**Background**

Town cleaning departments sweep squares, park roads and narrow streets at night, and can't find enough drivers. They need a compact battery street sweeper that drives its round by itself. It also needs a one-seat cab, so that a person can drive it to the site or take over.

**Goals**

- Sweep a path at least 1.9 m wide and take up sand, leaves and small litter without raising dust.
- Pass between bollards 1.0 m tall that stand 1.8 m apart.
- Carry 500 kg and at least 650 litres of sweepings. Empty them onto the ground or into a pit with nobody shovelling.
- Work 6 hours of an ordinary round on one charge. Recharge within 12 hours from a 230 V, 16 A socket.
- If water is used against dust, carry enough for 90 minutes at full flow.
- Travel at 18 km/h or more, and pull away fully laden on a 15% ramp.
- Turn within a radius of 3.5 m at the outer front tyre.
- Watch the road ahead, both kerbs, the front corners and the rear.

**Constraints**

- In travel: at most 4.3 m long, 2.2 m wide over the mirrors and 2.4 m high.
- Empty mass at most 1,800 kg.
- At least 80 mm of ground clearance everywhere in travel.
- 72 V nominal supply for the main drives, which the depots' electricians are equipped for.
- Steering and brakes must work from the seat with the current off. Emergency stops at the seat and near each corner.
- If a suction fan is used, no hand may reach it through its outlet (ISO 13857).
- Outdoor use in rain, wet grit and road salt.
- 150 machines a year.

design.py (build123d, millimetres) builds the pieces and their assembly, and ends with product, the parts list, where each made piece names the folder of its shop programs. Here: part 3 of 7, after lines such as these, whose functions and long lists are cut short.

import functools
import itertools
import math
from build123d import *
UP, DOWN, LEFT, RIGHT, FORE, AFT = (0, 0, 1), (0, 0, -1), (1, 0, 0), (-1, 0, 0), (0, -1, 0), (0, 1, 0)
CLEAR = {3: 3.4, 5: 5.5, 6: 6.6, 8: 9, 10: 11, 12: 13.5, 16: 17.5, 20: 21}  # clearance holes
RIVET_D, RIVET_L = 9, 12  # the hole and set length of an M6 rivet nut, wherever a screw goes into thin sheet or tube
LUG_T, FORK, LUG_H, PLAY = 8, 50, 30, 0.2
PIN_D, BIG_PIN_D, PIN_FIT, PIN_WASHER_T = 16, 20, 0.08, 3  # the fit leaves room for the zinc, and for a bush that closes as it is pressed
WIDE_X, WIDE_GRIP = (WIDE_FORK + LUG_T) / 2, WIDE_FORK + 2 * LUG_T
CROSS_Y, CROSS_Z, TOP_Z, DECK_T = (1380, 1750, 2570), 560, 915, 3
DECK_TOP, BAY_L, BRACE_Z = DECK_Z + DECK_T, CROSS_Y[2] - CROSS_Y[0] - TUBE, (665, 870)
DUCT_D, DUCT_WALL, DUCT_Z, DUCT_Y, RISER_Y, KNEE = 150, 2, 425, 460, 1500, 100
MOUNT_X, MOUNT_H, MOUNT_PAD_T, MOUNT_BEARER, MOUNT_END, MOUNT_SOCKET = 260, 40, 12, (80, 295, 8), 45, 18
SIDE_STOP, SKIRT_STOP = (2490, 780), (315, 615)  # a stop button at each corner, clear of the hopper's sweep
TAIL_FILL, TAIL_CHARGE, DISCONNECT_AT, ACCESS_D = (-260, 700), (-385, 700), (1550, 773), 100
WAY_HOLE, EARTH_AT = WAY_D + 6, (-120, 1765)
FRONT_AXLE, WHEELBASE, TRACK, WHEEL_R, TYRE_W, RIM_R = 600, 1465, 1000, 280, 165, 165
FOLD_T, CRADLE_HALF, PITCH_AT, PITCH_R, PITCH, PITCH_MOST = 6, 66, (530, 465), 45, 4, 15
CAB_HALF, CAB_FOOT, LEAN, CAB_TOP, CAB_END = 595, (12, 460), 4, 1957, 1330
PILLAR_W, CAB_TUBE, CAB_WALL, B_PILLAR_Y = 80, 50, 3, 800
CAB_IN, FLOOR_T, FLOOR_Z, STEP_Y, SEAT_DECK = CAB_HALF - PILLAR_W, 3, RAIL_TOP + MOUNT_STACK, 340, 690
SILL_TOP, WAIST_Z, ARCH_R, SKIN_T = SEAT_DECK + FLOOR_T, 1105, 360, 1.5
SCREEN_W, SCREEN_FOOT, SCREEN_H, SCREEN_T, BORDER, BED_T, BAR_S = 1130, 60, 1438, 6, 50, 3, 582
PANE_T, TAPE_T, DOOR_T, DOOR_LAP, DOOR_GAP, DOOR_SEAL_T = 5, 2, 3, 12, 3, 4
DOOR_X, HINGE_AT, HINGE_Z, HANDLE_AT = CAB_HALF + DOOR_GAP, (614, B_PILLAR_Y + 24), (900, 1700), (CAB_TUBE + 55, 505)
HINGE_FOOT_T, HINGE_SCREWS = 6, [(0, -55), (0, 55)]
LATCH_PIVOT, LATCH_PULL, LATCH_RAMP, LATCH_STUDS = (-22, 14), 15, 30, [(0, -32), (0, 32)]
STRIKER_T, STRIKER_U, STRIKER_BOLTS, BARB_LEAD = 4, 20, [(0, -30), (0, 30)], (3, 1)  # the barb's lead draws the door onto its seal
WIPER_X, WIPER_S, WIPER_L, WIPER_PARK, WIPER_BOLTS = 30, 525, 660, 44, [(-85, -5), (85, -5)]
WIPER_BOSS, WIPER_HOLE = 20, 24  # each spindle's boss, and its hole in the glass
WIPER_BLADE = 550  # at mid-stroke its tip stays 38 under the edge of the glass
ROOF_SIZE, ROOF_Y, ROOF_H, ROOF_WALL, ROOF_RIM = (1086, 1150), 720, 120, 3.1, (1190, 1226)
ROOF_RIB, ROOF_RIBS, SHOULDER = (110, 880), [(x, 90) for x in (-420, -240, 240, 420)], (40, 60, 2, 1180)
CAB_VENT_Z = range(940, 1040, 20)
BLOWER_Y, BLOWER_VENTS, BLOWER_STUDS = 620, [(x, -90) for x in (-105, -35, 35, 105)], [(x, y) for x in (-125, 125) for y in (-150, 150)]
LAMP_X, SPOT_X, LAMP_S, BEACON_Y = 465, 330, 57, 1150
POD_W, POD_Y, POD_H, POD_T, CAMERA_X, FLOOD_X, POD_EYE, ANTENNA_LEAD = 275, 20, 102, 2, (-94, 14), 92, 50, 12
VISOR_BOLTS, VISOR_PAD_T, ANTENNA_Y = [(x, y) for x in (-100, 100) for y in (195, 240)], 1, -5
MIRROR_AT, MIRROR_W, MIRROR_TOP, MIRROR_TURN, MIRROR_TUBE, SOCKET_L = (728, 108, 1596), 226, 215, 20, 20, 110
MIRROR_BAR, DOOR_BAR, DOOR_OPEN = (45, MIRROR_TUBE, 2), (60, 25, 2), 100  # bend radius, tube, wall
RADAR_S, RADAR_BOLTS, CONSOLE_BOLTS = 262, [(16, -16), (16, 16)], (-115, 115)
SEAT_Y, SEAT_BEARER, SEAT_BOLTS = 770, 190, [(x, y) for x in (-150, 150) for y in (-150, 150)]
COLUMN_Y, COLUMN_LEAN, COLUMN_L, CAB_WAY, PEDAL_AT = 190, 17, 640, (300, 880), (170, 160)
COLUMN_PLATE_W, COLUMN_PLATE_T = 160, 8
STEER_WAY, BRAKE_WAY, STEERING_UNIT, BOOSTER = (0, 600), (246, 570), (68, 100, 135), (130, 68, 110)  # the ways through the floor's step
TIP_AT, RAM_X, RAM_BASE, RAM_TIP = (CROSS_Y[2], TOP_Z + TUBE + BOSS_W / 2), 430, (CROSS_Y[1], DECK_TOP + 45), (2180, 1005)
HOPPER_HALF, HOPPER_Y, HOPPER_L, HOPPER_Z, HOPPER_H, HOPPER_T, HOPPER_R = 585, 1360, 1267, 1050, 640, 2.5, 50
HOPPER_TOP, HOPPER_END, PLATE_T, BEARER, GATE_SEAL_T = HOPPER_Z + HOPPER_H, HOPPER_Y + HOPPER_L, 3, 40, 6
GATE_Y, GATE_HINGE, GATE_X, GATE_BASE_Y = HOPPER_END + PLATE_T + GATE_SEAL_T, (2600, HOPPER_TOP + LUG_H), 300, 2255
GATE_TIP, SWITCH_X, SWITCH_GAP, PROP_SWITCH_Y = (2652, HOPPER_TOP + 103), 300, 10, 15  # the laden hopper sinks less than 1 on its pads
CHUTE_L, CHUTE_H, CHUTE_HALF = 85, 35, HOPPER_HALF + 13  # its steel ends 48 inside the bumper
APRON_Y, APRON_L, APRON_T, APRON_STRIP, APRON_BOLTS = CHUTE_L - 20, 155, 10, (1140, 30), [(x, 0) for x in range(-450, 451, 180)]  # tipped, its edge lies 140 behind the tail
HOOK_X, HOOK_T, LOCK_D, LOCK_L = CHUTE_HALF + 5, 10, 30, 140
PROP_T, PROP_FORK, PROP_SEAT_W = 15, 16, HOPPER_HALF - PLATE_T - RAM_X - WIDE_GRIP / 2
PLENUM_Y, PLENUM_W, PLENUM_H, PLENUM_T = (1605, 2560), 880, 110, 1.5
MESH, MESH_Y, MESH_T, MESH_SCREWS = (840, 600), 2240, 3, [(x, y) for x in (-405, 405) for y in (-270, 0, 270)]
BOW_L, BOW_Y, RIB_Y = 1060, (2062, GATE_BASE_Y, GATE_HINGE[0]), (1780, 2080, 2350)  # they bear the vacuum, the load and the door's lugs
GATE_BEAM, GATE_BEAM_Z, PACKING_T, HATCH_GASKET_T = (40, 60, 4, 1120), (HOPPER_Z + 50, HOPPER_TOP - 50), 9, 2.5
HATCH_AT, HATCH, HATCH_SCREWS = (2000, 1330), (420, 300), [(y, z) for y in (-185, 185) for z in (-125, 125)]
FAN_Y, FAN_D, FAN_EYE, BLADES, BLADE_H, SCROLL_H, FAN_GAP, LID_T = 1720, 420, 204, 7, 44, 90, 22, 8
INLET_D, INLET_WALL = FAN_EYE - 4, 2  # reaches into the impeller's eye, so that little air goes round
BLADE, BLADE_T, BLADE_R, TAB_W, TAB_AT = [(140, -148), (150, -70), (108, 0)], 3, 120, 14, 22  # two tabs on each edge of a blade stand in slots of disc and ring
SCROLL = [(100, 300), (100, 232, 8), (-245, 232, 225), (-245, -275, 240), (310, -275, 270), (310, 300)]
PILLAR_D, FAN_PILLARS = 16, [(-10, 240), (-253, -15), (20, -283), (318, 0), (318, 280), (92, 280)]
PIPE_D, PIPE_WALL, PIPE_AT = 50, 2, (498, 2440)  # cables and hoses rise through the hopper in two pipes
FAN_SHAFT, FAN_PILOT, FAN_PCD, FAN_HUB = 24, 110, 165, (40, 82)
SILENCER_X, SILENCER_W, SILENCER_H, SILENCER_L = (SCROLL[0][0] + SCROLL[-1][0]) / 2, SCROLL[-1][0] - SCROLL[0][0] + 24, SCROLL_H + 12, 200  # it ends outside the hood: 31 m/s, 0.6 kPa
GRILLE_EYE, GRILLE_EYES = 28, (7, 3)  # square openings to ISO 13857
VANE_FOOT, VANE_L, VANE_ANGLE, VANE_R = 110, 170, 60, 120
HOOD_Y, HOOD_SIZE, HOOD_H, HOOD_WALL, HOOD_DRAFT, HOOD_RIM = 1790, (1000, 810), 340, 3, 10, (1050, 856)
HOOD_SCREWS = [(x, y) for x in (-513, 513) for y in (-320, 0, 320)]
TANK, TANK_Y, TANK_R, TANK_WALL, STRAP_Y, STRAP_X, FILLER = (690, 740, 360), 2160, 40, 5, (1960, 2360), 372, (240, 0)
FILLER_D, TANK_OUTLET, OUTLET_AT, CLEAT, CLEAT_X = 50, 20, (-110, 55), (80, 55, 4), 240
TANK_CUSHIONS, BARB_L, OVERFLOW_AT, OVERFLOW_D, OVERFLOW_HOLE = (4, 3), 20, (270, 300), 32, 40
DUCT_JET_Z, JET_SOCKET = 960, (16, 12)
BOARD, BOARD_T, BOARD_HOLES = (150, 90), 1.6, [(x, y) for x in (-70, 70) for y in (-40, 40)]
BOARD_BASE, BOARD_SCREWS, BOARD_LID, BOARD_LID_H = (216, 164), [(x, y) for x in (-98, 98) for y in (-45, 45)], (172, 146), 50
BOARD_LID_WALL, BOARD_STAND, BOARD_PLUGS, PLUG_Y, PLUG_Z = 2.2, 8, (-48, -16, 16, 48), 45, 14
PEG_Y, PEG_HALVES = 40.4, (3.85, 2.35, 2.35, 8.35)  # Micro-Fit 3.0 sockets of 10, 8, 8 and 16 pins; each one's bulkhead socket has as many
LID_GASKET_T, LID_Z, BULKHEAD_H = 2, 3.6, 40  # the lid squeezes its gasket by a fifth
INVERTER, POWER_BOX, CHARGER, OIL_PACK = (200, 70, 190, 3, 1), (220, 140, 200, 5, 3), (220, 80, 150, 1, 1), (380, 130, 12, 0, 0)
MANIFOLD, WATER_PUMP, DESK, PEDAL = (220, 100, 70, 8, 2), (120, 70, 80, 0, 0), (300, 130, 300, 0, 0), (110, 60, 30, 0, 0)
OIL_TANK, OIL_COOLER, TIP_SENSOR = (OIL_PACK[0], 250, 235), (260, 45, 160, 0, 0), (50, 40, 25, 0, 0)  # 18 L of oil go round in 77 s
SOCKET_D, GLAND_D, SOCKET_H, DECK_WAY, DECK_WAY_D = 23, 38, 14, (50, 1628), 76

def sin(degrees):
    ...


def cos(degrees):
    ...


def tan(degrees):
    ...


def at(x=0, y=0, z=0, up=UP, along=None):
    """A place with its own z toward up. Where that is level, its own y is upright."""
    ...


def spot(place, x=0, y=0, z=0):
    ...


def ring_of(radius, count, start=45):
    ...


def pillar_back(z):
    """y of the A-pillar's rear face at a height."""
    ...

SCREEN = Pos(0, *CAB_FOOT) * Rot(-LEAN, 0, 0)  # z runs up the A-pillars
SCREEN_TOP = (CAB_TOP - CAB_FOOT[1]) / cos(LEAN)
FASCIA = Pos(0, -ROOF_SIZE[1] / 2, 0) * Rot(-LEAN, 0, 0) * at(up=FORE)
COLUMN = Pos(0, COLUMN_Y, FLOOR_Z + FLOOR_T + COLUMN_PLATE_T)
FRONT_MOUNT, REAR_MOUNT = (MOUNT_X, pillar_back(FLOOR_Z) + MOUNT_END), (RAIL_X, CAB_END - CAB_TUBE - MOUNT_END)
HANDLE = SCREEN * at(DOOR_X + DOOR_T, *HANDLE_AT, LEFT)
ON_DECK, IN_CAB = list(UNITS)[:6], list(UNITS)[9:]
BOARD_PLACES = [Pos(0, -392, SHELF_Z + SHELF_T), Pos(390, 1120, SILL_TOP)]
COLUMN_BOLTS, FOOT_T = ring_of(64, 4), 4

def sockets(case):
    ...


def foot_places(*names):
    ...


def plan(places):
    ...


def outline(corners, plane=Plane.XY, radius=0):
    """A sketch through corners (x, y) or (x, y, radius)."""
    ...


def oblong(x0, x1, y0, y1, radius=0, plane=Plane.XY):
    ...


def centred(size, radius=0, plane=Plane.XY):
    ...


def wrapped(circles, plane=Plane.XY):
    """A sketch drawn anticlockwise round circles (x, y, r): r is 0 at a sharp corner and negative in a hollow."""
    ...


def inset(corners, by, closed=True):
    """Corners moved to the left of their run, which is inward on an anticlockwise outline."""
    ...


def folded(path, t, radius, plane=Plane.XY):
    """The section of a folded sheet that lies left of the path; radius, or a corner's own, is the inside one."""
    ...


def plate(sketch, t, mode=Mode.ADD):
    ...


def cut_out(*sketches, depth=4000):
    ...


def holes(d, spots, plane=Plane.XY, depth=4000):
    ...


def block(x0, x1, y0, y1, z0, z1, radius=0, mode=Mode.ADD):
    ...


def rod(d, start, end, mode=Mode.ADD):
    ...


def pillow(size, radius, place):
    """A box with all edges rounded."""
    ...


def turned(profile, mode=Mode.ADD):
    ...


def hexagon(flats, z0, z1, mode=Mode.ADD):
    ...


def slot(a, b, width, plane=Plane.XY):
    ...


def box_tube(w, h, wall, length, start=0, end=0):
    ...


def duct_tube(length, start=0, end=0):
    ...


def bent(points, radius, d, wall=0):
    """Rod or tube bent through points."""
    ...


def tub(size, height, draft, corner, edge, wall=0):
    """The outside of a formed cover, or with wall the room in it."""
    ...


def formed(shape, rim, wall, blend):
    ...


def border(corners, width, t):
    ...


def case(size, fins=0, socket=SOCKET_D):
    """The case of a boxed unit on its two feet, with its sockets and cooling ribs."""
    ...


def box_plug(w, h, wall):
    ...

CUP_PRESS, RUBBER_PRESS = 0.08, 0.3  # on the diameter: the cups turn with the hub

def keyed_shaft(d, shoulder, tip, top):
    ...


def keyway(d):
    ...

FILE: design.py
def make_cab_floor():
    with BuildPart() as p:
        front, x = pillar_back(FLOOR_Z + FLOOR_T), CAB_HALF - CAB_TUBE
        plate(folded([(front, FLOOR_Z), (STEP_Y, FLOOR_Z), (STEP_Y, SEAT_DECK), (CAB_END - CAB_TUBE, SEAT_DECK)], FLOOR_T, FLOOR_T, Plane.YZ), 2 * CAB_HALF)
        cut_out(*[oblong(s * x, s * 700, SILL_TOP - CAB_TUBE - 2, 800, 0, Plane.XZ) for s in (-1, 1)])
        holes(CLEAR[10], [(s * x, y) for x, y in (FRONT_MOUNT, REAR_MOUNT) for s in (-1, 1)])
        holes(CLEAR[8], [(x, SEAT_Y + y) for x, y in SEAT_BOLTS])
        holes(WAY_HOLE, [STEER_WAY, BRAKE_WAY], Plane.XZ)
        holes(RIVET_D, plan(foot_places(*IN_CAB) + [BOARD_PLACES[1] * Pos(*s) for s in BOARD_SCREWS] + [COLUMN * Pos(*s) for s in COLUMN_BOLTS]))
    return p.part


def make_mount_bearer():
    """It carries a mount's load under the floor, from the front sill to the step or from the rear tie to the seat's bearer: 45 MPa standing"""
    with BuildPart() as p:
        w, l, t = MOUNT_BEARER
        extrude(oblong(-MOUNT_END, l - MOUNT_END, -w / 2, w / 2), -t)
        holes(CLEAR[10], [(0, 0)])
    return p.part


def make_column_plate():
    """It doubles the floor from the front sill to the step, and takes the steering column's screws"""
    with BuildPart() as p:
        x, front, back = COLUMN_PLATE_W / 2, pillar_back(COLUMN.position.Z), STEP_Y - 2 * FLOOR_T
        extrude(oblong(-x, x, front - COLUMN_Y, back - COLUMN_Y), -COLUMN_PLATE_T)
        holes(6, COLUMN_BOLTS)
    return p.part


def make_cab_skirt():
    with BuildPart() as p:
        top, foot = SILL_TOP - DOOR_LAP - 6, CAB_FOOT[1]
        plate(outline([(pillar_back(foot) - 44, foot, 6), (FRONT_AXLE, foot), (FRONT_AXLE, 562), (CAB_END - 6, 562, 10), (CAB_END - 6, top), (pillar_back(top) - 44, top)]), SKIN_T)
        holes(2 * ARCH_R, [(FRONT_AXLE, WHEEL_R)])
        holes(CLEAR[20], [SKIRT_STOP])
    return p.part


def make_cab_back():
    with BuildPart() as p:
        plate(oblong(12 - CAB_HALF, CAB_HALF - 12, SILL_TOP - 38, WAIST_Z - 4, 6), SKIN_T)
        holes(60, [(-CAB_WAY[0], CAB_WAY[1]), CAB_WAY])
        cut_out(*[slot((-100, z), (100, z), 8) for z in CAB_VENT_Z])  # the ventilator's air leaves past the electrics
    return p.part


def make_grommet():
    with BuildPart() as p:
        turned([(26, -4), (35, -4, 1), (35, -0.75), (30, -0.75), (30, 0.75), (35, 0.75), (35, 4, 1), (26, 4)])
    return p.part


def make_mirror_bracket():
    with BuildPart() as p:
        plate(outline([(CAB_HALF, 2), (MIRROR_AT[0] - 16, 6), (MIRROR_AT[0] - 16, 98), (CAB_HALF, 102)]), 5)
        cut_out(oblong(CAB_HALF + 10, MIRROR_AT[0] - 24, 32, 72, 4))
    return p.part


def make_mirror_socket():
    with BuildPart() as p:
        r = MIRROR_TUBE / 2 + 0.1
        turned([(0, 0), (15, 0), (16, 1), (16, SOCKET_L - 3), (14, SOCKET_L), (r, SOCKET_L), (r, SOCKET_L - 60), (0, SOCKET_L - 60)])
        holes(6, [(0, SOCKET_L - 25)], Plane.XZ.offset(12), 12)
    return p.part


MIRROR_ARM = [(0, 0, SOCKET_L - 60), (0, 0, MIRROR_TOP), (MIRROR_W, 0, MIRROR_TOP), (MIRROR_W, 0, 10)]


def make_mirror_arm():
    with BuildPart() as p:
        bent(MIRROR_ARM, *MIRROR_BAR)
    return p.part


def make_tube_plug():
    with BuildPart() as p:
        r, ribs = MIRROR_TUBE / 2, MIRROR_TUBE / 2 - MIRROR_BAR[2] + 0.3
        turned([(0, -3), (r, -3, 2), (r, 0), (ribs, 0), (ribs, 11), (ribs - 1, 12), (0, 12)])
    return p.part


def make_mirror():
    """The origin is the middle of its ball clamp; it is the same either way up."""
    with BuildPart() as p:
        rims = [centred((w, h), r, Plane.XZ.offset(-y)).outer_wire().translate((-52, 0, 0)) for y, w, h, r in ((28, 120, 268, 30), (42, 156, 304, 40), (66, 170, 320, 42), (88, 168, 318, 42))]
        add(Solid.make_loft(rims))
        extrude(oblong(-130, 26, -153, 153, 36, Plane.XZ.offset(-84)), -10, mode=Mode.SUBTRACT)
        rod(40, (0, 0, -24), (0, 0, 24))
        rod(30, (0, 0, 0), (-26, 34, 0))
        rod(64, (-24, 22, 0), (-24, 40, 0))
        for z in (-13, 13):  # the clamp's screws
            rod(10, (0, 0, z), (0, -24, z))
        holes(MIRROR_TUBE, [(0, 0)], depth=70)
    return p.part


def make_mirror_glass():
    with BuildPart() as p:
        extrude(oblong(-129, 25, -152, 152, 35, Plane.XZ.offset(-84)), -3)
    return p.part


def corners(x0, x1, y0, y1, radius):
    return [(x0, y0, radius), (x1, y0, radius), (x1, y1, radius), (x0, y1, radius)]


def door_edge(front=0, by=0, radius=30):
    low, top = SILL_TOP - DOOR_LAP, CAB_TOP - CAB_TUBE + DOOR_LAP
    edge = [(pillar_back(low) - DOOR_LAP + front, low), (B_PILLAR_Y + DOOR_LAP, low), (B_PILLAR_Y + DOOR_LAP, top), (pillar_back(top) - DOOR_LAP + front, top)]
    return [(*c, radius) for c in inset(edge, by)]


WINDSCREEN = corners(-SCREEN_W / 2, SCREEN_W / 2, 0, SCREEN_H, 12)
DOOR_PANE = door_edge(62, 38, 40)
QUARTER_PANE = corners(B_PILLAR_Y + 50, CAB_END - 26, SILL_TOP - 16, CAB_TOP - 30, 25)  # 4 clear of the hinges
REAR_PANE = corners(-CAB_IN - 25, CAB_IN + 25, WAIST_Z + 2, CAB_TOP - 25, 25)


def make_windscreen():
    with BuildPart() as p:
        plate(outline(WINDSCREEN), SCREEN_T)
        holes(WIPER_HOLE, [(x, WIPER_S - SCREEN_FOOT) for x in (-WIPER_X, WIPER_X)])
    return p.part


def make_screen_bead():
    with BuildPart() as p:
        border(WINDSCREEN, BORDER, BED_T)
    return p.part


def make_door_pane():
    with BuildPart() as p:
        plate(outline(DOOR_PANE), PANE_T)
    return p.part


def make_door_bead():
    with BuildPart() as p:
        border(DOOR_PANE, 32, TAPE_T)
    return p.part


def make_quarter_pane():
    with BuildPart() as p:
        plate(outline(QUARTER_PANE), PANE_T)
    return p.part


def make_quarter_bead():
    with BuildPart() as p:
        border(QUARTER_PANE, 32, TAPE_T)
    return p.part


def make_rear_pane():
    with BuildPart() as p:
        plate(outline(REAR_PANE), PANE_T)
    return p.part


def make_rear_bead():
    with BuildPart() as p:
        border(REAR_PANE, 32, TAPE_T)
    return p.part


def make_door_skin():
    with BuildPart() as p:
        plate(outline(door_edge()), DOOR_T)
        cut_out(outline(inset(DOOR_PANE, 20)))
        seat = Plane(at(up=LEFT).inverse() * HANDLE)
        cut_out(oblong(-23, 18.5, -20.5, 20.5, 2, seat))
        holes(CLEAR[6], LATCH_STUDS, seat)
    return p.part


def door_loop():
    """The door's stiffener begins and ends in the middle of its foot."""
    a, b, c, d = [(*corner[:2], 0) for corner in door_edge(0, DOOR_LAP + 19)]
    middle = round((a[0] + b[0]) / 2)
    return [(middle + 20, a[1], 0), b, c, d, a, (middle - 20, a[1], 0)]


def make_door_frame():
    with BuildPart() as p:
        bent(door_loop(), *DOOR_BAR)
    return p.part


def make_door_seal():
    with BuildPart() as p:
        border(door_edge(), DOOR_LAP + 2, DOOR_SEAL_T)
    return p.part


LEAF_BACK = [(-5, -22), (1, -11)]  # the face of the door's leaf that meets the stop


def make_hinge_post():
    """The half of the hinge that is screwed to the pillar; the front of its rear wall stops the open door."""
    with BuildPart() as p:
        foot = CAB_HALF - HINGE_AT[0]
        for z in (-40, 20.2):
            block(foot, 9, -9, 11.5, z, z + 19.8, 2)
        extrude(oblong(-9, 22, -68, 68, 5, Plane.YZ.offset(foot)), HINGE_FOOT_T)
        holes(CLEAR[6], HINGE_SCREWS, Plane.YZ)
        far, near = [Vector(c).rotate(Axis.Z, DOOR_OPEN) for c in LEAF_BACK]
        plate(outline([(foot, 9.3), (4, 9.3), (near.X, near.Y), (far.X, far.Y), (far.X, 11.5), (foot, 11.5)]), 80)
        rod(8, (0, 0, -30), (0, 0, 30))
    return p.part

def make_hinge_leaf():
    with BuildPart() as p:
        face = DOOR_X + DOOR_T - HINGE_AT[0]
        Cylinder(9, 40)
        extrude(outline([(face, -46), (face + 6, -46), *LEAF_BACK, (1, -6), (-6, -4), (face, -14)]), 20, both=True)
        holes(8.1, [(0, 0)])
    return p.part


BARB_Z = CAB_HALF - PILLAR_W / 2 - STRIKER_U - 2 * PLAY - DOOR_X - DOOR_T


def make_handle_case():
    with BuildPart() as p:
        ahead, high = LATCH_PIVOT
        block(ahead - 12, 28, -42, 42, 0, 4, 8)
        block(-22.5, 18, -20, 20, -8, 0, 2)
        block(ahead - 10, 12, -20, 20, 0, high + 8, 2)
        block(ahead - 11, 13, -13.1, 13.1, 4, 30, mode=Mode.SUBTRACT)
        cut_out(oblong(-7, ahead + (7 - ahead + (high + 8) * sin(LATCH_PULL)) / cos(LATCH_PULL), -13.1, 13.1))
        rod(6, (ahead, -18, high), (ahead, 18, high))
        for x, y in LATCH_STUDS:
            rod(6, (x, y, 0), (x, y, -14))
    return p.part


def make_door_handle():
    """The striker runs up its nose, and its spring drops a barb behind it: the first holds the door ajar, the second on its seal. Paddle or inner knob lifts them off.
    The pivot stands over the barbs' tips, so that a push on the door draws them further in."""
    with BuildPart() as p:
        (tip, high), first, nose = LATCH_PIVOT, BARB_Z - 26, 62
        barbs = [corner for z in (BARB_Z, first) for corner in ((-7, z), (tip + BARB_LEAD[0], z), (tip, z - BARB_LEAD[1]), (tip, z - 2))]
        x, z = tip + nose * tan(LATCH_RAMP), first - 2 - nose
        head = [(7, high, 3), (90, high, 3), (90, high + 8, 3), (tip - 8, high + 8, 7), (tip - 8, high - 8, 7), (-7, high - 8, 1)]
        plate(outline([*head, *barbs, (x, z, 8), (x + 16, z + 9, 8), (7, z + 46, 20)], Plane.XZ), 26)
        holes(6.1, [LATCH_PIVOT], Plane.XZ)
    return p.part


def make_striker():
    with BuildPart() as p:
        plate(folded([(-12, 0), (STRIKER_U, 0), (STRIKER_U, 40)], STRIKER_T, STRIKER_T, Plane.XZ), 84)
        holes(CLEAR[6], STRIKER_BOLTS)
    return p.part


ROOF_SHAPE, ROOF_BLEND = (ROOF_SIZE, ROOF_H, LEAN, 32, 15), 9


def roof_body(wall=0):
    """The roof's outside on its rim, with four ribs 14 high, or with wall the room under it."""
    level = ROOF_WALL - wall
    rim = Solid.extrude(centred(ROOF_RIM, plane=Plane.XY.offset(level)), (0, 0, -(level or 1)))
    ribs = [Pos(*place, ROOF_H - ROOF_WALL) * tub(ROOF_RIB, 14 + ROOF_WALL, 45, 50, 25, wall) for place in ROOF_RIBS]
    body = (tub(*ROOF_SHAPE, wall) + [rim, *ribs]).solid()
    for face, radius in ((1, ROOF_BLEND), (2, 2 * ROOF_BLEND)):
        roots = body.faces().filter_by(Axis.Z).sort_by(Axis.Z)[face].inner_wires()
        body = body.fillet(radius + wall, roots.edges())
    return body


def make_roof():
    with BuildPart() as p:
        add(roof_body())
        add(roof_body(ROOF_WALL), mode=Mode.SUBTRACT)
        holes(WAY_HOLE, BLOWER_VENTS, Plane(Pos(0, BLOWER_Y - ROOF_Y)))
        holes(CLEAR[6], BLOWER_STUDS, Plane(Pos(0, BLOWER_Y - ROOF_Y)))
        holes(CLEAR[10], [(s * x, LAMP_S) for x in (LAMP_X, SPOT_X) for s in (-1, 1)], Plane(FASCIA), 30)
        holes(24, [(-40, LAMP_S)], Plane(FASCIA), 30)  # the pod's cables
        holes(CLEAR[6], [(x, y - ROOF_Y) for x, y in VISOR_BOLTS])
        holes(CLEAR[10], [(0, BEACON_Y - ROOF_Y)])
    return p.part


def make_roof_bead():
    """It runs all round under the flat of the roof's rim, and is thicker where the header leans away."""
    with BuildPart() as p:
        edge, end, side, wide = spot(SCREEN, z=SCREEN_TOP).Y, CAB_END - 5, CAB_HALF - 5, 20
        extrude(oblong(-side, side, edge, end), BED_T)
        cut_out(oblong(wide - side, side - wide, edge + wide, end - wide))
        plate(outline([(edge, 0), (edge + wide, -wide * tan(LEAN)), (edge + wide, 0)], Plane.YZ), 2 * CAB_IN)
    return p.part


def make_roof_shoulder():
    with BuildPart() as p:
        box_tube(*SHOULDER)
    return p.part


def make_shoulder_plug():
    with BuildPart() as p:
        box_plug(*SHOULDER[:3])
    return p.part


def make_blower():
    with BuildPart() as p:
        add(tub((300, 360), 55, 15, 50, 20))
        cut_out(*[oblong(x - 8, x + 8, 14, 34, 3, Plane.XZ.offset(-180)) for x in range(-96, 97, 24)], depth=40)  # its intake faces aft
        for x, y in BLOWER_VENTS:
            rod(WAY_HOLE - 1, (x, y, 0), (x, y, -24))
        holes(WAY_HOLE - 8, BLOWER_VENTS, depth=50)
        for x, y in BLOWER_STUDS:
            rod(6, (x, y, 0), (x, y, -16))
    return p.part


def make_pod_visor():
    with BuildPart() as p:
        plate(folded([(POD_Y - 66, 8), (ANTENNA_Y - 18, 0), (260, 0)], POD_T, POD_T, Plane.YZ), POD_W)
        holes(CLEAR[6], VISOR_BOLTS)
        holes(CLEAR[12], [(0, ANTENNA_Y)])
    return p.part


def make_visor_pad():
    with BuildPart() as p:
        (x0, y0), (x1, y1) = min(VISOR_BOLTS), max(VISOR_BOLTS)
        extrude(oblong(x0 - 15, x1 + 15, y0 - 15, y1 + 15, 6), VISOR_PAD_T)
        holes(CLEAR[6], VISOR_BOLTS)
    return p.part


def make_sensor_pod():
    """The origin is the middle of its lower front edge."""
    with BuildPart() as p:
        x, t, gap = POD_W / 2, POD_T, 2 * POD_T + 0.5
        deep = ROOF_Y - ROOF_SIZE[1] / 2 - POD_Y + (ROOF_H - POD_H) * tan(LEAN) - 1
        extrude(folded([(-x, deep + 10), (-x, 0), (x, 0), (x, deep + 10)], t, t, Plane.XY.offset(gap)), POD_H - gap)
        cut_out(outline([(deep, 0), (deep + 20, 0), (deep + 20, POD_H), (deep + POD_H * tan(LEAN), POD_H)], Plane.YZ))
        plate(folded([(0, 20), (0, 0), (deep, 0)], t, t, Plane.YZ), POD_W - 2 * gap)
        cut_out(*[oblong(c - 24, c + 24, POD_EYE - 24, POD_EYE + 24, 2, Plane.XZ) for c in CAMERA_X], oblong(FLOOD_X - 37, FLOOD_X + 37, 12, 90, 2, Plane.XZ))
        holes(CLEAR[6], [(c, 30) for c in (*CAMERA_X, FLOOD_X)])
        holes(10, [(0, POD_H - ANTENNA_LEAD)], Plane.XZ)
    return p.part


def make_camera():
    with BuildPart() as p:
        block(-26, 26, POD_T + 3, 62, POD_T, POD_EYE + 26, 3)
        block(-23.5, 23.5, 0.5, 10, POD_EYE - 23.5, POD_EYE + 23.5)
        holes(26, [(0, POD_EYE)], Plane.XZ, 5)
        holes(6, [(0, 30)], depth=32)
    return p.part


def make_flood_lamp():
    with BuildPart() as p:
        block(-38, 38, POD_T + 3, 50, POD_T, 92, 3)
        block(-36, 36, 0, 10, 13, 89)
        holes(6, [(0, 30)], depth=32)
    return p.part


def make_antenna_base():
    with BuildPart() as p:
        turned([(0, -22), (6, -22), (6, 0), (14, 0), (14, 10), (9, 12), (9, 34), (34, 36), (46, 46), (86, 56), (86, 60), (0, 60)])
    return p.part


def make_antenna_dome():
    with BuildPart() as p:
        turned([(0, 60), (87, 60), (80, 72, 14), (30, 84, 120), (0, 84)])
    return p.part


def lamp_case(d, high):
    turned([(0, -18), (5, -18), (5, 0), (d / 2 - 10, 0), (d / 2, 5), (d / 2, high, 2), (d / 2 - 5, high), (d / 2 - 5, 8), (0, 8)])


def make_signal_lamp():
    with BuildPart() as p:
        lamp_case(104, 16)
    return p.part


def make_signal_lens():
    with BuildPart() as p:
        turned([(0, 8), (47, 8), (47, 18, 3), (34, 20), (33, 22), (18, 23), (17, 25), (0, 25)])
        block(-44, 44, -9, 9, 10, 26, 4)
    return p.part


def make_work_lamp():
    with BuildPart() as p:
        lamp_case(88, 24)
        turned([(33, 22), (42, 22), (42, 24), (40, 26), (35, 26)])  # the bezel and its screws
        for x, y in ring_of(37.5, 6, 30):
            rod(4.5, (x, y, 26), (x, y, 28))
    return p.part


def make_work_lens():
    with BuildPart() as p:
        turned([(0, 8), (39, 8), (39, 22), (30, 22), (26, 16), (16, 16), (14, 28, 10), (0, 28)])
    return p.part


def make_beacon():
    with BuildPart() as p:
        turned([(0, -18), (5, -18), (5, 0), (60, 0), (60, 18), (52, 20), (46, 85, 20), (0, 85)])
    return p.part


def make_sonar():
    with BuildPart() as p:
        turned([(0, -20), (10, -20), (10, 0), (16, 0), (14, 4), (0, 4)])
    return p.part


def make_stop_button():
    with BuildPart() as p:
        turned([(0, -20), (10, -20), (10, 0), (15, 0), (15, 10), (9, 10), (9, 18), (20, 18), (20, 30, 8), (0, 30)])
    return p.part


def make_corner_radar():
    """In the screen's frame, from the pillar's outer front edge; it is the same either way up."""
    with BuildPart() as p:
        extrude(oblong(-50, 32, -29, 29, 4, Plane.XZ.offset(16)), 36)
        block(0, 3, -20, 28, -26, 26)
        holes(CLEAR[6], RADAR_BOLTS, Plane.YZ)
    return p.part


def make_radar_plug():
    with BuildPart() as p:
        block(-84, -50, -46, -22, -15, 15, 3)
    return p.part


WIPER_FACE, WIPER_BACK = 30, -8  # out from the pillars' front faces
WIPER_TIP = (-WIPER_L * sin(WIPER_PARK), WIPER_L * cos(WIPER_PARK))


def make_wiper_motor():
    with BuildPart() as p:
        block(-100, 100, -28, 28, WIPER_BACK - FOOT_T, WIPER_BACK, 8)
        block(-62, 62, -36, 36, -58, WIPER_BACK, 16)
        rod(60, (40, -40, -40), (150, -40, -40))
        for x in (-WIPER_X, WIPER_X):
            rod(WIPER_BOSS, (x, 0, WIPER_BACK), (x, 0, WIPER_FACE - 8))
        holes(10.1, [(-WIPER_X, 0), (WIPER_X, 0)], Plane.XY.offset(WIPER_FACE), 120)
        holes(CLEAR[6], WIPER_BOLTS, Plane.XY.offset(WIPER_BACK), 10)
    return p.part


def make_wiper_spindle():
    with BuildPart() as p:
        turned([(0, WIPER_FACE - 59.8), (5, WIPER_FACE - 59.8), (5, WIPER_FACE - 7.8), (8, WIPER_FACE - 7.8), (8, WIPER_FACE), (4, WIPER_FACE), (4, WIPER_FACE + 18), (0, WIPER_FACE + 18)])
    return p.part


def make_wiper_seal():
    """It is squeezed between a spindle's boss and the glass"""
    with BuildPart() as p:
        a, b = WIPER_BOSS / 2 - 0.25, WIPER_HOLE / 2 + 0.25
        turned([(a, -SCREEN_T - 2), (b - 1, -SCREEN_T - 2), (b, -SCREEN_T), (b, 0), (b + 3, 0), (b + 3, 3, 1), (a, 3)])
    return p.part


def make_wiper_arm():
    with BuildPart() as p:
        extrude(wrapped([(0, 0, 12), (0, WIPER_L, 8)], Plane.XY.offset(WIPER_FACE)), 6)
        add(pillow((18, 240, 12), 4, Pos(0, 145, WIPER_FACE + 7)))  # the cover of its spring
        holes(8, [(0, 0)])
        holes(6.1, [(0, WIPER_L)])
    return p.part


def make_wiper_blade():
    with BuildPart() as p:
        glass, top, half = BED_T + SCREEN_T + PLAY, WIPER_FACE - PLAY, WIPER_BLADE / 2
        extrude(slot((-WIPER_X, 0), (WIPER_X, 0), 24, Plane.XY.offset(top - 5)), 5)
        extrude(outline([(-half, glass), (half, glass), (half, glass + 6), (60, top - 2, 200), (-60, top - 2, 200), (-half, glass + 6)], Plane.YZ.offset(WIPER_X - 2)), 10)
        for x in (-WIPER_X, WIPER_X):
            rod(6, (x, 0, top - 1), (x, 0, WIPER_FACE + 6.2))
            rod(10, (x, 0, WIPER_FACE + 6.2), (x, 0, WIPER_FACE + 8))
    return p.part


def make_roof_console():
    with BuildPart() as p:
        block(-130, 130, 10, 40, -FOOT_T, 0, 4)
        add(pillow((200, 140, 92), 12, Pos(0, 78, -47)))
        holes(CLEAR[6], [(x, CAB_TUBE / 2) for x in CONSOLE_BOLTS])
    return p.part


def make_seat():
    with BuildPart() as p:
        extrude(centred((380, 380), 30), 120)
        add(pillow((480, 480, 110), 40, Pos(0, -20, 165)))
        add(pillow((450, 110, 560), 45, Pos(0, 235, 460) * Rot(-10, 0, 0)))
        add(pillow((250, 90, 190), 35, Pos(0, 292, 810) * Rot(-6, 0, 0)))
        holes(8, SEAT_BOLTS, depth=44)
    return p.part


WHEEL_ON_COLUMN = Rot(-COLUMN_LEAN, 0, 0) * Pos(0, 0, COLUMN_L)


STEER_PORTS = [(x, STEERING_UNIT[1] / 2 + 10, STEER_WAY[1] - COLUMN.position.Z + z) for z in (11, -11) for x in (-11, 11)]  # pressure, return, left, right


def make_steering_column():
    """Its wheel turns the hydrostatic unit in its foot, which meters oil to the steering cylinder, and pumps it by hand when the supply fails."""
    with BuildPart() as p:
        extrude(centred((116, 116), 12), FOOT_T)
        holes(CLEAR[6], COLUMN_BOLTS)
        extrude(centred(STEERING_UNIT, 10), STEERING_UNIT[2])
        for x, y, z in STEER_PORTS:
            rod(18, (x, 0, z), (x, y, z))
        rod(60, spot(WHEEL_ON_COLUMN, z=20 - COLUMN_L), spot(WHEEL_ON_COLUMN))
        add(pillow((150, 100, 150), 25, WHEEL_ON_COLUMN * Pos(0, 0, -80)))
        holes(20.1, [(0, 0)], Plane(WHEEL_ON_COLUMN), 120)
    return p.part


def make_steering_wheel():
    with BuildPart() as p:
        revolve(oblong(151, 179, 46, 74, 12, Plane.XZ), Axis.Z)
        turned([(0, -59.8), (10, -59.8), (10, PLAY), (36, PLAY), (48, 66, 10), (0, 70)])
        with Locations((0, 0, 56)), PolarLocations(95, 3, 30):
            Box(140, 34, 10)
    return p.part


# Hopper and fan


def hopper_section(by=0):
    x, r = HOPPER_HALF - by, HOPPER_R + HOPPER_T - by
    return [(-x, by), (x, by), (x, HOPPER_H - by, r), (-x, HOPPER_H - by, r)]


def make_hopper_shell():
    """The origin is the middle of its lower front edge."""
    with BuildPart() as p:
        x = HOPPER_HALF
        extrude(folded([(x, 0), (x, HOPPER_H), (-x, HOPPER_H), (-x, 0)], HOPPER_T, HOPPER_R, Plane.XZ), -HOPPER_L)
        holes(INLET_D - 2 * INLET_WALL, [(0, FAN_Y - HOPPER_Y)])
        holes(PIPE_D + 1, [(s * PIPE_AT[0], PIPE_AT[1] - HOPPER_Y) for s in (-1, 1)])
        holes(RIVET_D, [(x, HOOD_Y + y - HOPPER_Y) for x, y in HOOD_SCREWS] + [(x, y - HOPPER_Y) for x, y in plan(foot_places("Tip sensor"))])
        hatch = Plane.YZ.shift_origin((0, HATCH_AT[0] - HOPPER_Y, HATCH_AT[1] - HOPPER_Z))
        cut_out(centred((HATCH[0] - 90, HATCH[1] - 90), 30, hatch))
        holes(RIVET_D, HATCH_SCREWS, hatch)
    return p.part


def make_hopper_floor():
    with BuildPart() as p:
        plate(oblong(HOPPER_T - HOPPER_HALF, HOPPER_HALF - HOPPER_T, 0, HOPPER_L), PLATE_T)
        holes(DUCT_D - 2 * DUCT_WALL, [(0, RISER_Y - HOPPER_Y)])
        holes(PIPE_D + 1, [(s * PIPE_AT[0], PIPE_AT[1] - HOPPER_Y) for s in (-1, 1)])
    return p.part


def make_cable_pipe():
    with BuildPart() as p:
        rod(PIPE_D, (0, 0, -8), (0, 0, HOPPER_H + 8))
        holes(PIPE_D - 2 * PIPE_WALL, [(0, 0)])
    return p.part


def make_pipe_collar():
    with BuildPart() as p:
        Cylinder(PIPE_D / 2 + 6, PLATE_T)
        holes(PIPE_D + 0.2, [(0, 0)])
    return p.part


def make_hopper_front():
    with BuildPart() as p:
        plate(outline([(c[0], max(c[1], PLATE_T), *c[2:]) for c in hopper_section(HOPPER_T)]), HOPPER_T)
    return p.part


def make_hopper_frame():
    with BuildPart() as p:
        plate(outline(hopper_section()), PLATE_T)
        cut_out(oblong(35 - HOPPER_HALF, HOPPER_HALF - 35, 22, HOPPER_H - 35, 25))
    return p.part


def make_hopper_bearer():
    with BuildPart() as p:
        box_tube(BEARER, BEARER, PLATE_T, 2 * HOPPER_HALF - 60)
    return p.part


def make_roof_bow():
    with BuildPart() as p:
        box_tube(BEARER, BEARER, PLATE_T, BOW_L)
    return p.part


def make_floor_rib():
    with BuildPart() as p:
        box_tube(BEARER, BEARER, PLATE_T, 2 * RAM_X - WIDE_GRIP)
    return p.part


def make_hopper_runner():
    with BuildPart() as p:
        front, low = CROSS_Y[0] + BEARER / 2, HOPPER_Z - BEARER
        plate(wrapped([(front, low, 0), (*RAM_TIP, 28), (*TIP_AT, 22), (HOPPER_END - 10, HOPPER_Z, 0), (front, HOPPER_Z, 0)]), LUG_T)
        holes(BIG_PIN_D, [RAM_TIP, TIP_AT])
    return p.part


def make_inlet_pipe():
    with BuildPart() as p:
        duct_tube(460)
    return p.part


def make_deflector():
    """It throws the wetted dirt down onto the floor. The air slows, and rises through the mesh at the far end at 1.6 m/s."""
    with BuildPart() as p:
        plate(folded([(0, 0), (110, 85), (235, 85), (365, -45)], PLATE_T, 30, Plane.YZ), 300)
    return p.part


def make_fan_plenum():
    """A false roof that leads the air from the mesh forward to the fan; its corners are welded shut."""
    with BuildPart() as p:
        (front, end), x, h, t = PLENUM_Y, PLENUM_W / 2, PLENUM_H, PLENUM_T
        gap, knee = 2 * t + 0.5, front + h
        plate(folded([(front + t, h - t * cos(45)), (knee, 0), (end, 0), (end, h)], t, t, Plane.YZ), PLENUM_W - 2 * gap)
        extrude(folded([(-x, h), (-x, 0), (x, 0), (x, h)], t, t, Plane.XZ.offset(gap - end)), end - knee - 2 * gap)
        for side in (-x, x - t):
            extrude(outline([(knee + gap, 3 * t), (knee + gap, h), (front, h), (knee - 3 * t, 3 * t)], Plane.YZ.offset(side)), t)
        cut_out(*[oblong(y - BEARER / 2 - 1, y + BEARER / 2 + 1, h - BEARER - 1, h + 9, 2, Plane.YZ) for y in BOW_Y[:2]])
        cut_out(*[oblong(s * 15, s * (MESH[0] / 2 - 30), MESH_Y - MESH[1] / 2 + 25, MESH_Y + MESH[1] / 2 - 25, 15) for s in (-1, 1)])
        holes(RIVET_D, [(x, MESH_Y + y) for x, y in MESH_SCREWS])
    return p.part


def make_fan_mesh():
    with BuildPart() as p:
        extrude(centred(MESH, 8), MESH_T)
        cut_out(*[oblong(x - 16, x + 16, 30 - MESH[1] / 2, MESH[1] / 2 - 30) for x in range(-360, 361, 36)])
        holes(CLEAR[6], MESH_SCREWS)
    return p.part


def make_chute():
    with BuildPart() as p:
        x, low = CHUTE_HALF, 20
        extrude(folded([(-x, CHUTE_H), (-x, 0), (x, 0), (x, CHUTE_H)], PLATE_T, PLATE_T, Plane.XZ.offset(9)), -CHUTE_L - 9)
        cut_out(outline([(CHUTE_L, low), (CHUTE_L, CHUTE_H), (CHUTE_L - 30, CHUTE_H)], Plane.YZ))
        holes(CLEAR[6], [(x, APRON_Y) for x, _ in APRON_BOLTS])
    return p.part


def make_chute_apron():
    """Conveyor belting, which carries the load over the bumper and folds if the tail meets someone."""
    with BuildPart() as p:
        x, front = HOPPER_HALF, -APRON_STRIP[1] / 2
        plate(outline([(-x, front, 4), (x, front, 4), (x, APRON_L, 50), (-x, APRON_L, 50)]), APRON_T)
        holes(8, APRON_BOLTS)
    return p.part


def make_apron_strip():
    with BuildPart() as p:
        plate(centred(APRON_STRIP, 4), PLATE_T)
        holes(CLEAR[6], APRON_BOLTS)
    return p.part


def make_prop_seat():
    """It spans from the runner to the hopper's side."""
    with BuildPart() as p:
        plate(folded([(70, 0), (-FOLD_T, 0), (-FOLD_T, -40)], FOLD_T, 2 * FOLD_T, Plane.YZ), PROP_SEAT_W)
    return p.part


def make_lock_pin():
    with BuildPart() as p:
        rod(LOCK_D, (0, 0, 0), (0, 0, LOCK_L))
    return p.part


def make_hatch_cover():
    with BuildPart() as p:
        plate(centred(HATCH, 35), HOPPER_T)
        holes(CLEAR[6], HATCH_SCREWS)
    return p.part


def make_hatch_gasket():
    with BuildPart() as p:
        border(corners(-HATCH[0] / 2, HATCH[0] / 2, -HATCH[1] / 2, HATCH[1] / 2, 35), 44, HATCH_GASKET_T)  # as cut; the cover squeezes it by a fifth
        holes(CLEAR[6], HATCH_SCREWS)
    return p.part


def make_hopper_door():
    with BuildPart() as p:
        x = HOPPER_HALF + 3 + PLATE_T
        extrude(folded([(x, -30), (x, PLATE_T), (-x, PLATE_T), (-x, -30)], PLATE_T, PLATE_T, Plane.XY.offset(3)), HOPPER_H - 63)
        extrude(outline([(8 - x, 100), (x - 8, 100), (x - 8, HOPPER_H - 2, 52), (8 - x, HOPPER_H - 2, 52)], Plane.XZ), -PLATE_T)
    return p.part


def make_door_packing():
    with BuildPart() as p:
        plate(outline([(*c[:2], c[2] if len(c) > 2 else 4) for c in hopper_section(4)]), PACKING_T)  # as cut; the shut door squeezes it by a third
        cut_out(oblong(30 - HOPPER_HALF, HOPPER_HALF - 30, 20, HOPPER_H - 30, 28))
    return p.part


def make_door_beam():
    with BuildPart() as p:
        box_tube(*GATE_BEAM)
    return p.part


def door_plate(*head):
    """A plate that stands on the door's lower beam and bridges the upper one."""
    y, (deep, tall, _, _), (low, high) = GATE_Y + PLATE_T, GATE_BEAM, GATE_BEAM_Z
    plate(wrapped([(y, low + tall / 2, 0), (y + deep, low + tall / 2, 0), (y + deep + 18, high - tall, 0), *head, (y, HOPPER_TOP + 8, 0)]), LUG_T)
    cut_out(oblong(y - 1, y + deep + PLAY, high - tall / 2 - PLAY, high + tall / 2 + PLAY))


def make_door_rib():
    with BuildPart() as p:
        door_plate((GATE_Y + 41, GATE_HINGE[1] - 4, 20), (*GATE_HINGE, 18))
        holes(PIN_D, [GATE_HINGE])
    return p.part


def make_door_lever():
    with BuildPart() as p:
        door_plate((GATE_Y + 45, HOPPER_TOP, 20), (*GATE_TIP, 20))
        holes(PIN_D, [GATE_TIP])
    return p.part


def make_scroll_wrap():
    with BuildPart() as p:
        extrude(folded(SCROLL, 2, 8), SCROLL_H)
    return p.part


def make_scroll_pillar():
    with BuildPart() as p:
        rod(PILLAR_D, (0, 0, 0), (0, 0, SCROLL_H))
        holes(8, [(0, 0)], Plane.XY.offset(SCROLL_H), 40)
    return p.part


def make_scroll_lid():
    with BuildPart() as p:
        plate(outline([(50, 300, 10), (-270, 240, 150), (-270, -300, 200), (336, -300, 220), (336, 300, 10)]), LID_T)
        holes(FAN_PILOT + 0.3, [(0, 0)])
        holes(8, ring_of(FAN_PCD / 2, 4))
        holes(CLEAR[8], FAN_PILLARS)
    return p.part


def make_silencer():
    with BuildPart() as p:
        x, h = SILENCER_W / 2, SILENCER_H
        extrude(folded([(x + 16, 2), (x, 2), (x, h), (-x, h), (-x, 2), (-x - 16, 2)], 2, 2, Plane.XZ), -SILENCER_L)
    return p.part


def make_silencer_lining():
    with BuildPart() as p:
        plate(centred((SILENCER_W - 10, SILENCER_L - 4), 3), 10)
    return p.part


def make_outlet_grille():
    """It keeps hands from the impeller."""
    with BuildPart() as p:
        x, pitch = SILENCER_W / 2, GRILLE_EYE + PLATE_T
        plate(outline([(-x, 0), (x, 0), (x, SILENCER_H, 4), (-x, SILENCER_H, 4)]), PLATE_T)
        with Locations((0, (GRILLE_EYES[1] * pitch + PLATE_T) / 2)), GridLocations(pitch, pitch, *GRILLE_EYES):
            Box(GRILLE_EYE, GRILLE_EYE, PLATE_T, mode=Mode.SUBTRACT)
    return p.part


def make_exhaust_vane():
    """It turns the free jet up, over the door's hinges and over people behind."""
    with BuildPart() as p:
        plate(folded([(0, 0), (VANE_FOOT, 0), (VANE_FOOT + VANE_L * cos(VANE_ANGLE), VANE_L * sin(VANE_ANGLE))], PLATE_T, VANE_R, Plane.YZ), SILENCER_W)
    return p.part


def make_fan_inlet():
    with BuildPart() as p:
        rod(INLET_D, (0, 0, 0), (0, 0, FAN_GAP + 5))
        holes(INLET_D - 2 * INLET_WALL, [(0, 0)])
    return p.part


def blade_tabs(play=0, count=1):
    """The sections of the tabs near both ends of so many blades."""
    tip, knee, root = [Vector(c) for c in inset(BLADE, BLADE_T / 2, closed=False)]
    tabs = [centred((TAB_W + play, BLADE_T + play), 0, Plane(end + way * TAB_AT, way, UP)) for end in (tip, root) for way in [(knee - end).normalized()]]
    return [Rot(0, 0, k * 360 / BLADES) * tab for k in range(count) for tab in tabs]


def make_impeller_ring():
    with BuildPart() as p:
        Cylinder(FAN_D / 2, 2)
        holes(FAN_EYE, [(0, 0)])
        cut_out(*blade_tabs(PLAY, BLADES))
    return p.part


def make_impeller_disc():
    with BuildPart() as p:
        Cylinder(FAN_D / 2, 4)
        holes(50.3, [(0, 0)])
        cut_out(*blade_tabs(PLAY, BLADES))
    return p.part


def make_impeller_blade():
    with BuildPart() as p:
        extrude(folded(BLADE, BLADE_T, BLADE_R), BLADE_H)
        extrude([Pos(0, 0, -2) * tab for tab in blade_tabs()], BLADE_H + 6)
    return p.part


def make_impeller_hub():
    """The welded impeller is reamed true to its rim, and balanced in two planes to ISO 21940 G6.3 (100 g mm) by grinding the rims of disc and ring."""
    with BuildPart() as p:
        (end, top), r, disc = FAN_HUB, FAN_SHAFT / 2, FAN_GAP + 2 + BLADE_H + 4
        turned([(r, end), (24, end), (25.1, end + 1), (25.1, disc), (32, disc), (32, top - 1), (31, top), (r, top)])
        keyway(FAN_SHAFT)
    return p.part


def make_fan_motor():
    with BuildPart() as p:
        fins = [(r, z + dz) for z in range(30, 156, 14) for r, dz in ((64, 0), (64, 8), (71, 8), (71, 14))]
        turned([(15.05, -4), (FAN_PILOT / 2, -4), (FAN_PILOT / 2, 0), (98, 0), (98, 10), (64, 10), *fins, (68, 156), (68, 190, 14), (0, 190), (0, 60), (15.05, 60)])
        block(-32, 32, -112, -60, 70, 140, 5)
        holes(CLEAR[8], ring_of(FAN_PCD / 2, 4), depth=30)
    return p.part


def make_fan_shaft():
    with BuildPart() as p:
        face = SCROLL_H + LID_T
        keyed_shaft(FAN_SHAFT, FAN_HUB[1] - face, FAN_HUB[0] + 1 - face, 59.8)
    return p.part


HOOD_SHAPE, HOOD_REAR = (HOOD_SIZE, HOOD_H, HOOD_DRAFT, 130, 55), Pos(0, HOOD_SIZE[1] / 2, 0) * Rot(HOOD_DRAFT, 0, 0) * at(up=AFT)
VENT_D, HOOD_WAY = 32, (288, 70)
HOOD_NOTCH = (SILENCER_X - SILENCER_W / 2 - 20, SILENCER_X + SILENCER_W / 2 + 20, SILENCER_H + 6)  # its sides and its top
VENTS = [(x, y) for x in range(-336, 337, 48) for y in range(70, 263, 48) if (x, y) != HOOD_WAY and (-x < HOOD_NOTCH[0] - VENT_D or y > HOOD_NOTCH[2] + VENT_D)]


def make_fan_hood():
    with BuildPart() as p:
        formed(HOOD_SHAPE, HOOD_RIM, HOOD_WALL, 2.7)
        holes(CLEAR[6], HOOD_SCREWS)
        block(*HOOD_NOTCH[:2], 0, HOOD_RIM[1], 0, HOOD_NOTCH[2], mode=Mode.SUBTRACT)
        holes(VENT_D, VENTS, Plane(HOOD_REAR), 30)  # they air the motor
        holes(WAY_HOLE, [HOOD_WAY], Plane(HOOD_REAR), 30)
    return p.part


def tank_body(wall=0):
    """Cushions that run into each other, so that no side is a wide flat."""
    pitches = [(size - TANK_R) / count for size, count in zip(TANK, TANK_CUSHIONS)]
    size = [pitch + TANK_R - 2 * wall for pitch in pitches] + [TANK[2] - 2 * wall]
    first, *others = [pillow(size, TANK_R - wall, Pos(0, 0, TANK[2] / 2) * place) for place in GridLocations(*pitches, *TANK_CUSHIONS)]
    body = first.fuse(*others).clean().solid()
    valleys = [(axis, (k - count / 2) * pitch) for axis, (pitch, count) in enumerate(zip(pitches, TANK_CUSHIONS)) for k in range(1, count)]
    return body.fillet(15 + wall, [e for e in body.edges() if any(all(abs(tuple(e @ t)[axis] - v) < 0.001 for t in (0, 0.5, 1)) for axis, v in valleys)])


def make_water_tank():
    with BuildPart() as p:
        add(tank_body())
        add(tank_body(TANK_WALL), mode=Mode.SUBTRACT)
        holes(FILLER_D, [FILLER], Plane.XY.offset(TANK[2]), 30)
        holes(OVERFLOW_HOLE, [OVERFLOW_AT], depth=30)
        holes(TANK_OUTLET, [OUTLET_AT], Plane.XZ.offset(TANK[1] / 2), 30)
        holes(TANK_OUTLET, [(TAIL_FILL[0], TAIL_FILL[1] - DECK_TOP)], Plane.XZ.offset(-TANK[1] / 2), 30)
    return p.part


def make_tank_spigot():
    with BuildPart() as p:
        r = TANK_OUTLET / 2 + 0.5
        turned([(4, -8), (r - 1.5, -8), (r, -6), (r, 0), (14, 0), (14, 3), (6, 3), (6, BARB_L), (4, BARB_L)])
    return p.part


def make_overflow_seal():
    with BuildPart() as p:
        a, b = (OVERFLOW_D - RUBBER_PRESS) / 2, OVERFLOW_HOLE / 2 + 0.5
        turned([(a, -3), (b + 5, -3), (b + 5, 0), (b, 0), (b, 8), (b - 1.5, 10), (a, 10)])
    return p.part


def make_overflow_pipe():
    """It vents the tank, and spills onto the road behind the wheel when the tank is full."""
    with BuildPart() as p:
        rod(OVERFLOW_D, (0, 0, -250), (0, 0, TANK[2] - 25))
        holes(OVERFLOW_D - 4, [(0, 0)])
    return p.part


def make_jet_socket():
    with BuildPart() as p:
        rod(JET_SOCKET[0], (0, 0, -JET_SOCKET[1]), (0, 0, 0))
        holes(10, [(0, 0)])
    return p.part


def make_duct_jet():
    with BuildPart() as p:
        turned([(0.5, -14), (5, -14), (5, 8), (4, 8), (4, 26), (2, 26), (2, -10), (0.5, -12)])
        hexagon(17, 0, 8)
        holes(4, [(0, 0)], depth=20)
    return p.part


def make_tank_cleat():
    with BuildPart() as p:
        w, h, t = CLEAT
        plate(outline([(-w / 2, 0), (w / 2, 0), (w / 2, h, 15), (-w / 2, h, 15)]), t)
    return p.part


def make_filler_cap():
    with BuildPart() as p:
        turned([(22, -14), (24, -14), (25.2, -12), (25.2, 0), (36, 0), (36, 16, 4), (0, 16), (0, 12), (22, 12)])
    return p.part

def make_tank_strap():
    with BuildPart() as p:
        x, h = TANK[0] / 2, TANK[2]
        plate(folded([(-STRAP_X - 14, 0), (-x, 0), (-x, h, TANK_R), (x, h, TANK_R), (x, 0), (STRAP_X + 14, 0)], 2, 2, Plane.XZ), 40)
        holes(CLEAR[6], [(-STRAP_X, 0), (STRAP_X, 0)])
    return p.part


# Electrics and hydraulics


def make_valve_board():
    with BuildPart() as p:
        extrude(centred(BOARD), BOARD_T)
        holes(3.2, BOARD_HOLES)
        holes(3, [(x + s * half, PEG_Y) for x, half in zip(BOARD_PLUGS, PEG_HALVES) for s in (-1, 1)])  # for the pegs of Micro-Fit 3.0 sockets
    return p.part


def make_board_base():
    with BuildPart() as p:
        plate(centred(BOARD_BASE, 6), 2)
        holes(4.15, BOARD_HOLES)
        holes(CLEAR[6], BOARD_SCREWS)
    return p.part


BOARD_LID_SHAPE = (BOARD_LID, BOARD_LID_H, 4, 12, 6)


def make_board_lid():
    with BuildPart() as p:
        formed(BOARD_LID_SHAPE, BOARD_BASE, BOARD_LID_WALL, 1.2)
        holes(CLEAR[6], BOARD_SCREWS)
        holes(16.5, [(x, 0) for x in BOARD_PLUGS])
    return p.part


def make_lid_gasket():
    with BuildPart() as p:
        plate(centred(BOARD_BASE, 6), LID_GASKET_T)
        cut_out(centred([size - 2 * BOARD_LID_WALL for size in BOARD_LID], 10))
        holes(CLEAR[6], BOARD_SCREWS)
    return p.part


def make_bulkhead_socket():
    """It goes through the lid from inside, so its pigtail's plug needn't; it is drawn with the harness plug on it"""
    with BuildPart() as p:
        turned([(0, -8), (11, -8), (11, 0), (8, 0), (8, 14), (7, 14), (7, BULKHEAD_H, 1), (0, BULKHEAD_H)])
    return p.part


def make_inverter():
    with BuildPart() as p:
        case(INVERTER, 12, GLAND_D)
    return p.part


def make_power_box():
    with BuildPart() as p:
        case(POWER_BOX, 0, GLAND_D)
        rod(50, (0, POWER_BOX[1] / 2, 150), (0, POWER_BOX[1] / 2 + 10, 150))  # service disconnect
    return p.part


MAINS_PLUG = (-65, 0, CHARGER[2] + 20)


def make_charger():
    with BuildPart() as p:
        case(CHARGER, 12)
        rod(30, (*MAINS_PLUG[:2], CHARGER[2]), MAINS_PLUG)
    return p.part


PUMP_MOTOR, OIL_FILTER, OIL_FILLER = (-110, 45), (45, 70), (150, 90)  # on the tank's lid
OIL_PLUGS = [(PUMP_MOTOR[0], 125, OIL_TANK[2] + 110), (-25, 95, OIL_TANK[2] + SOCKET_H), (*OIL_FILTER, OIL_TANK[2] + 30 + SOCKET_H)]  # the motor's cable, pressure and return
COOLER_PLUGS = [(x, 0, OIL_COOLER[2] + SOCKET_H) for x in (-115, -85, -55)]  # oil in, oil out and the fans' lead
PUMP_PLUGS = [(-38, -20, 92), (-38, 0, 92), (35, 0, 92), (-38, 20, 92)]  # to both brushes, the lead, and to the duct


def make_oil_pack():
    """The motor stands on the tank's lid, and the pump hangs in the oil."""
    with BuildPart() as p:
        l, _, h = OIL_TANK
        case(OIL_PACK)
        extrude(centred(OIL_TANK, 20, Plane.XY.offset(FOOT_T)), h - FOOT_T)
        for place, d, high in ((PUMP_MOTOR, 130, 155), (OIL_FILTER, 70, 30), (OIL_FILLER, 45, 35)):
            rod(d, (*place, h), (*place, h + high))
        rod(GLAND_D, (*PUMP_MOTOR, OIL_PLUGS[0][2]), OIL_PLUGS[0])
        for x, y, z in OIL_PLUGS[1:]:
            rod(SOCKET_D, (x, y, h), (x, y, z))
        extrude(slot((75, 130), (75, 205), 24, Plane.YZ.offset(l / 2)), 10)  # sight glass
    return p.part


def make_oil_cooler():
    with BuildPart() as p:
        _, w, h = OIL_COOLER[:3]
        case(OIL_COOLER, 16)
        for x, y, z in COOLER_PLUGS:
            rod(SOCKET_D, (x, y, h), (x, y, z))
        for x in (-62, 62):  # its two fans
            extrude(oblong(x - 60, x + 60, 20, 140, 8, Plane.XZ.offset(-w / 2)), -22)
            rod(112, (x, w / 2 + 6, 80), (x, w, 80), Mode.SUBTRACT)
            rod(44, (x, w / 2, 80), (x, w / 2 + 20, 80))
    return p.part


def make_tip_sensor():
    with BuildPart() as p:
        case(TIP_SENSOR)
    return p.part


def make_manifold():
    with BuildPart() as p:
        case(MANIFOLD)
        for x, _, _ in sockets(MANIFOLD)[::2]:  # a pair of coils to each section
            for z in (20, 50):
                rod(24, (x, 0, z), (x, MANIFOLD[1] / 2 + 34, z))
    return p.part
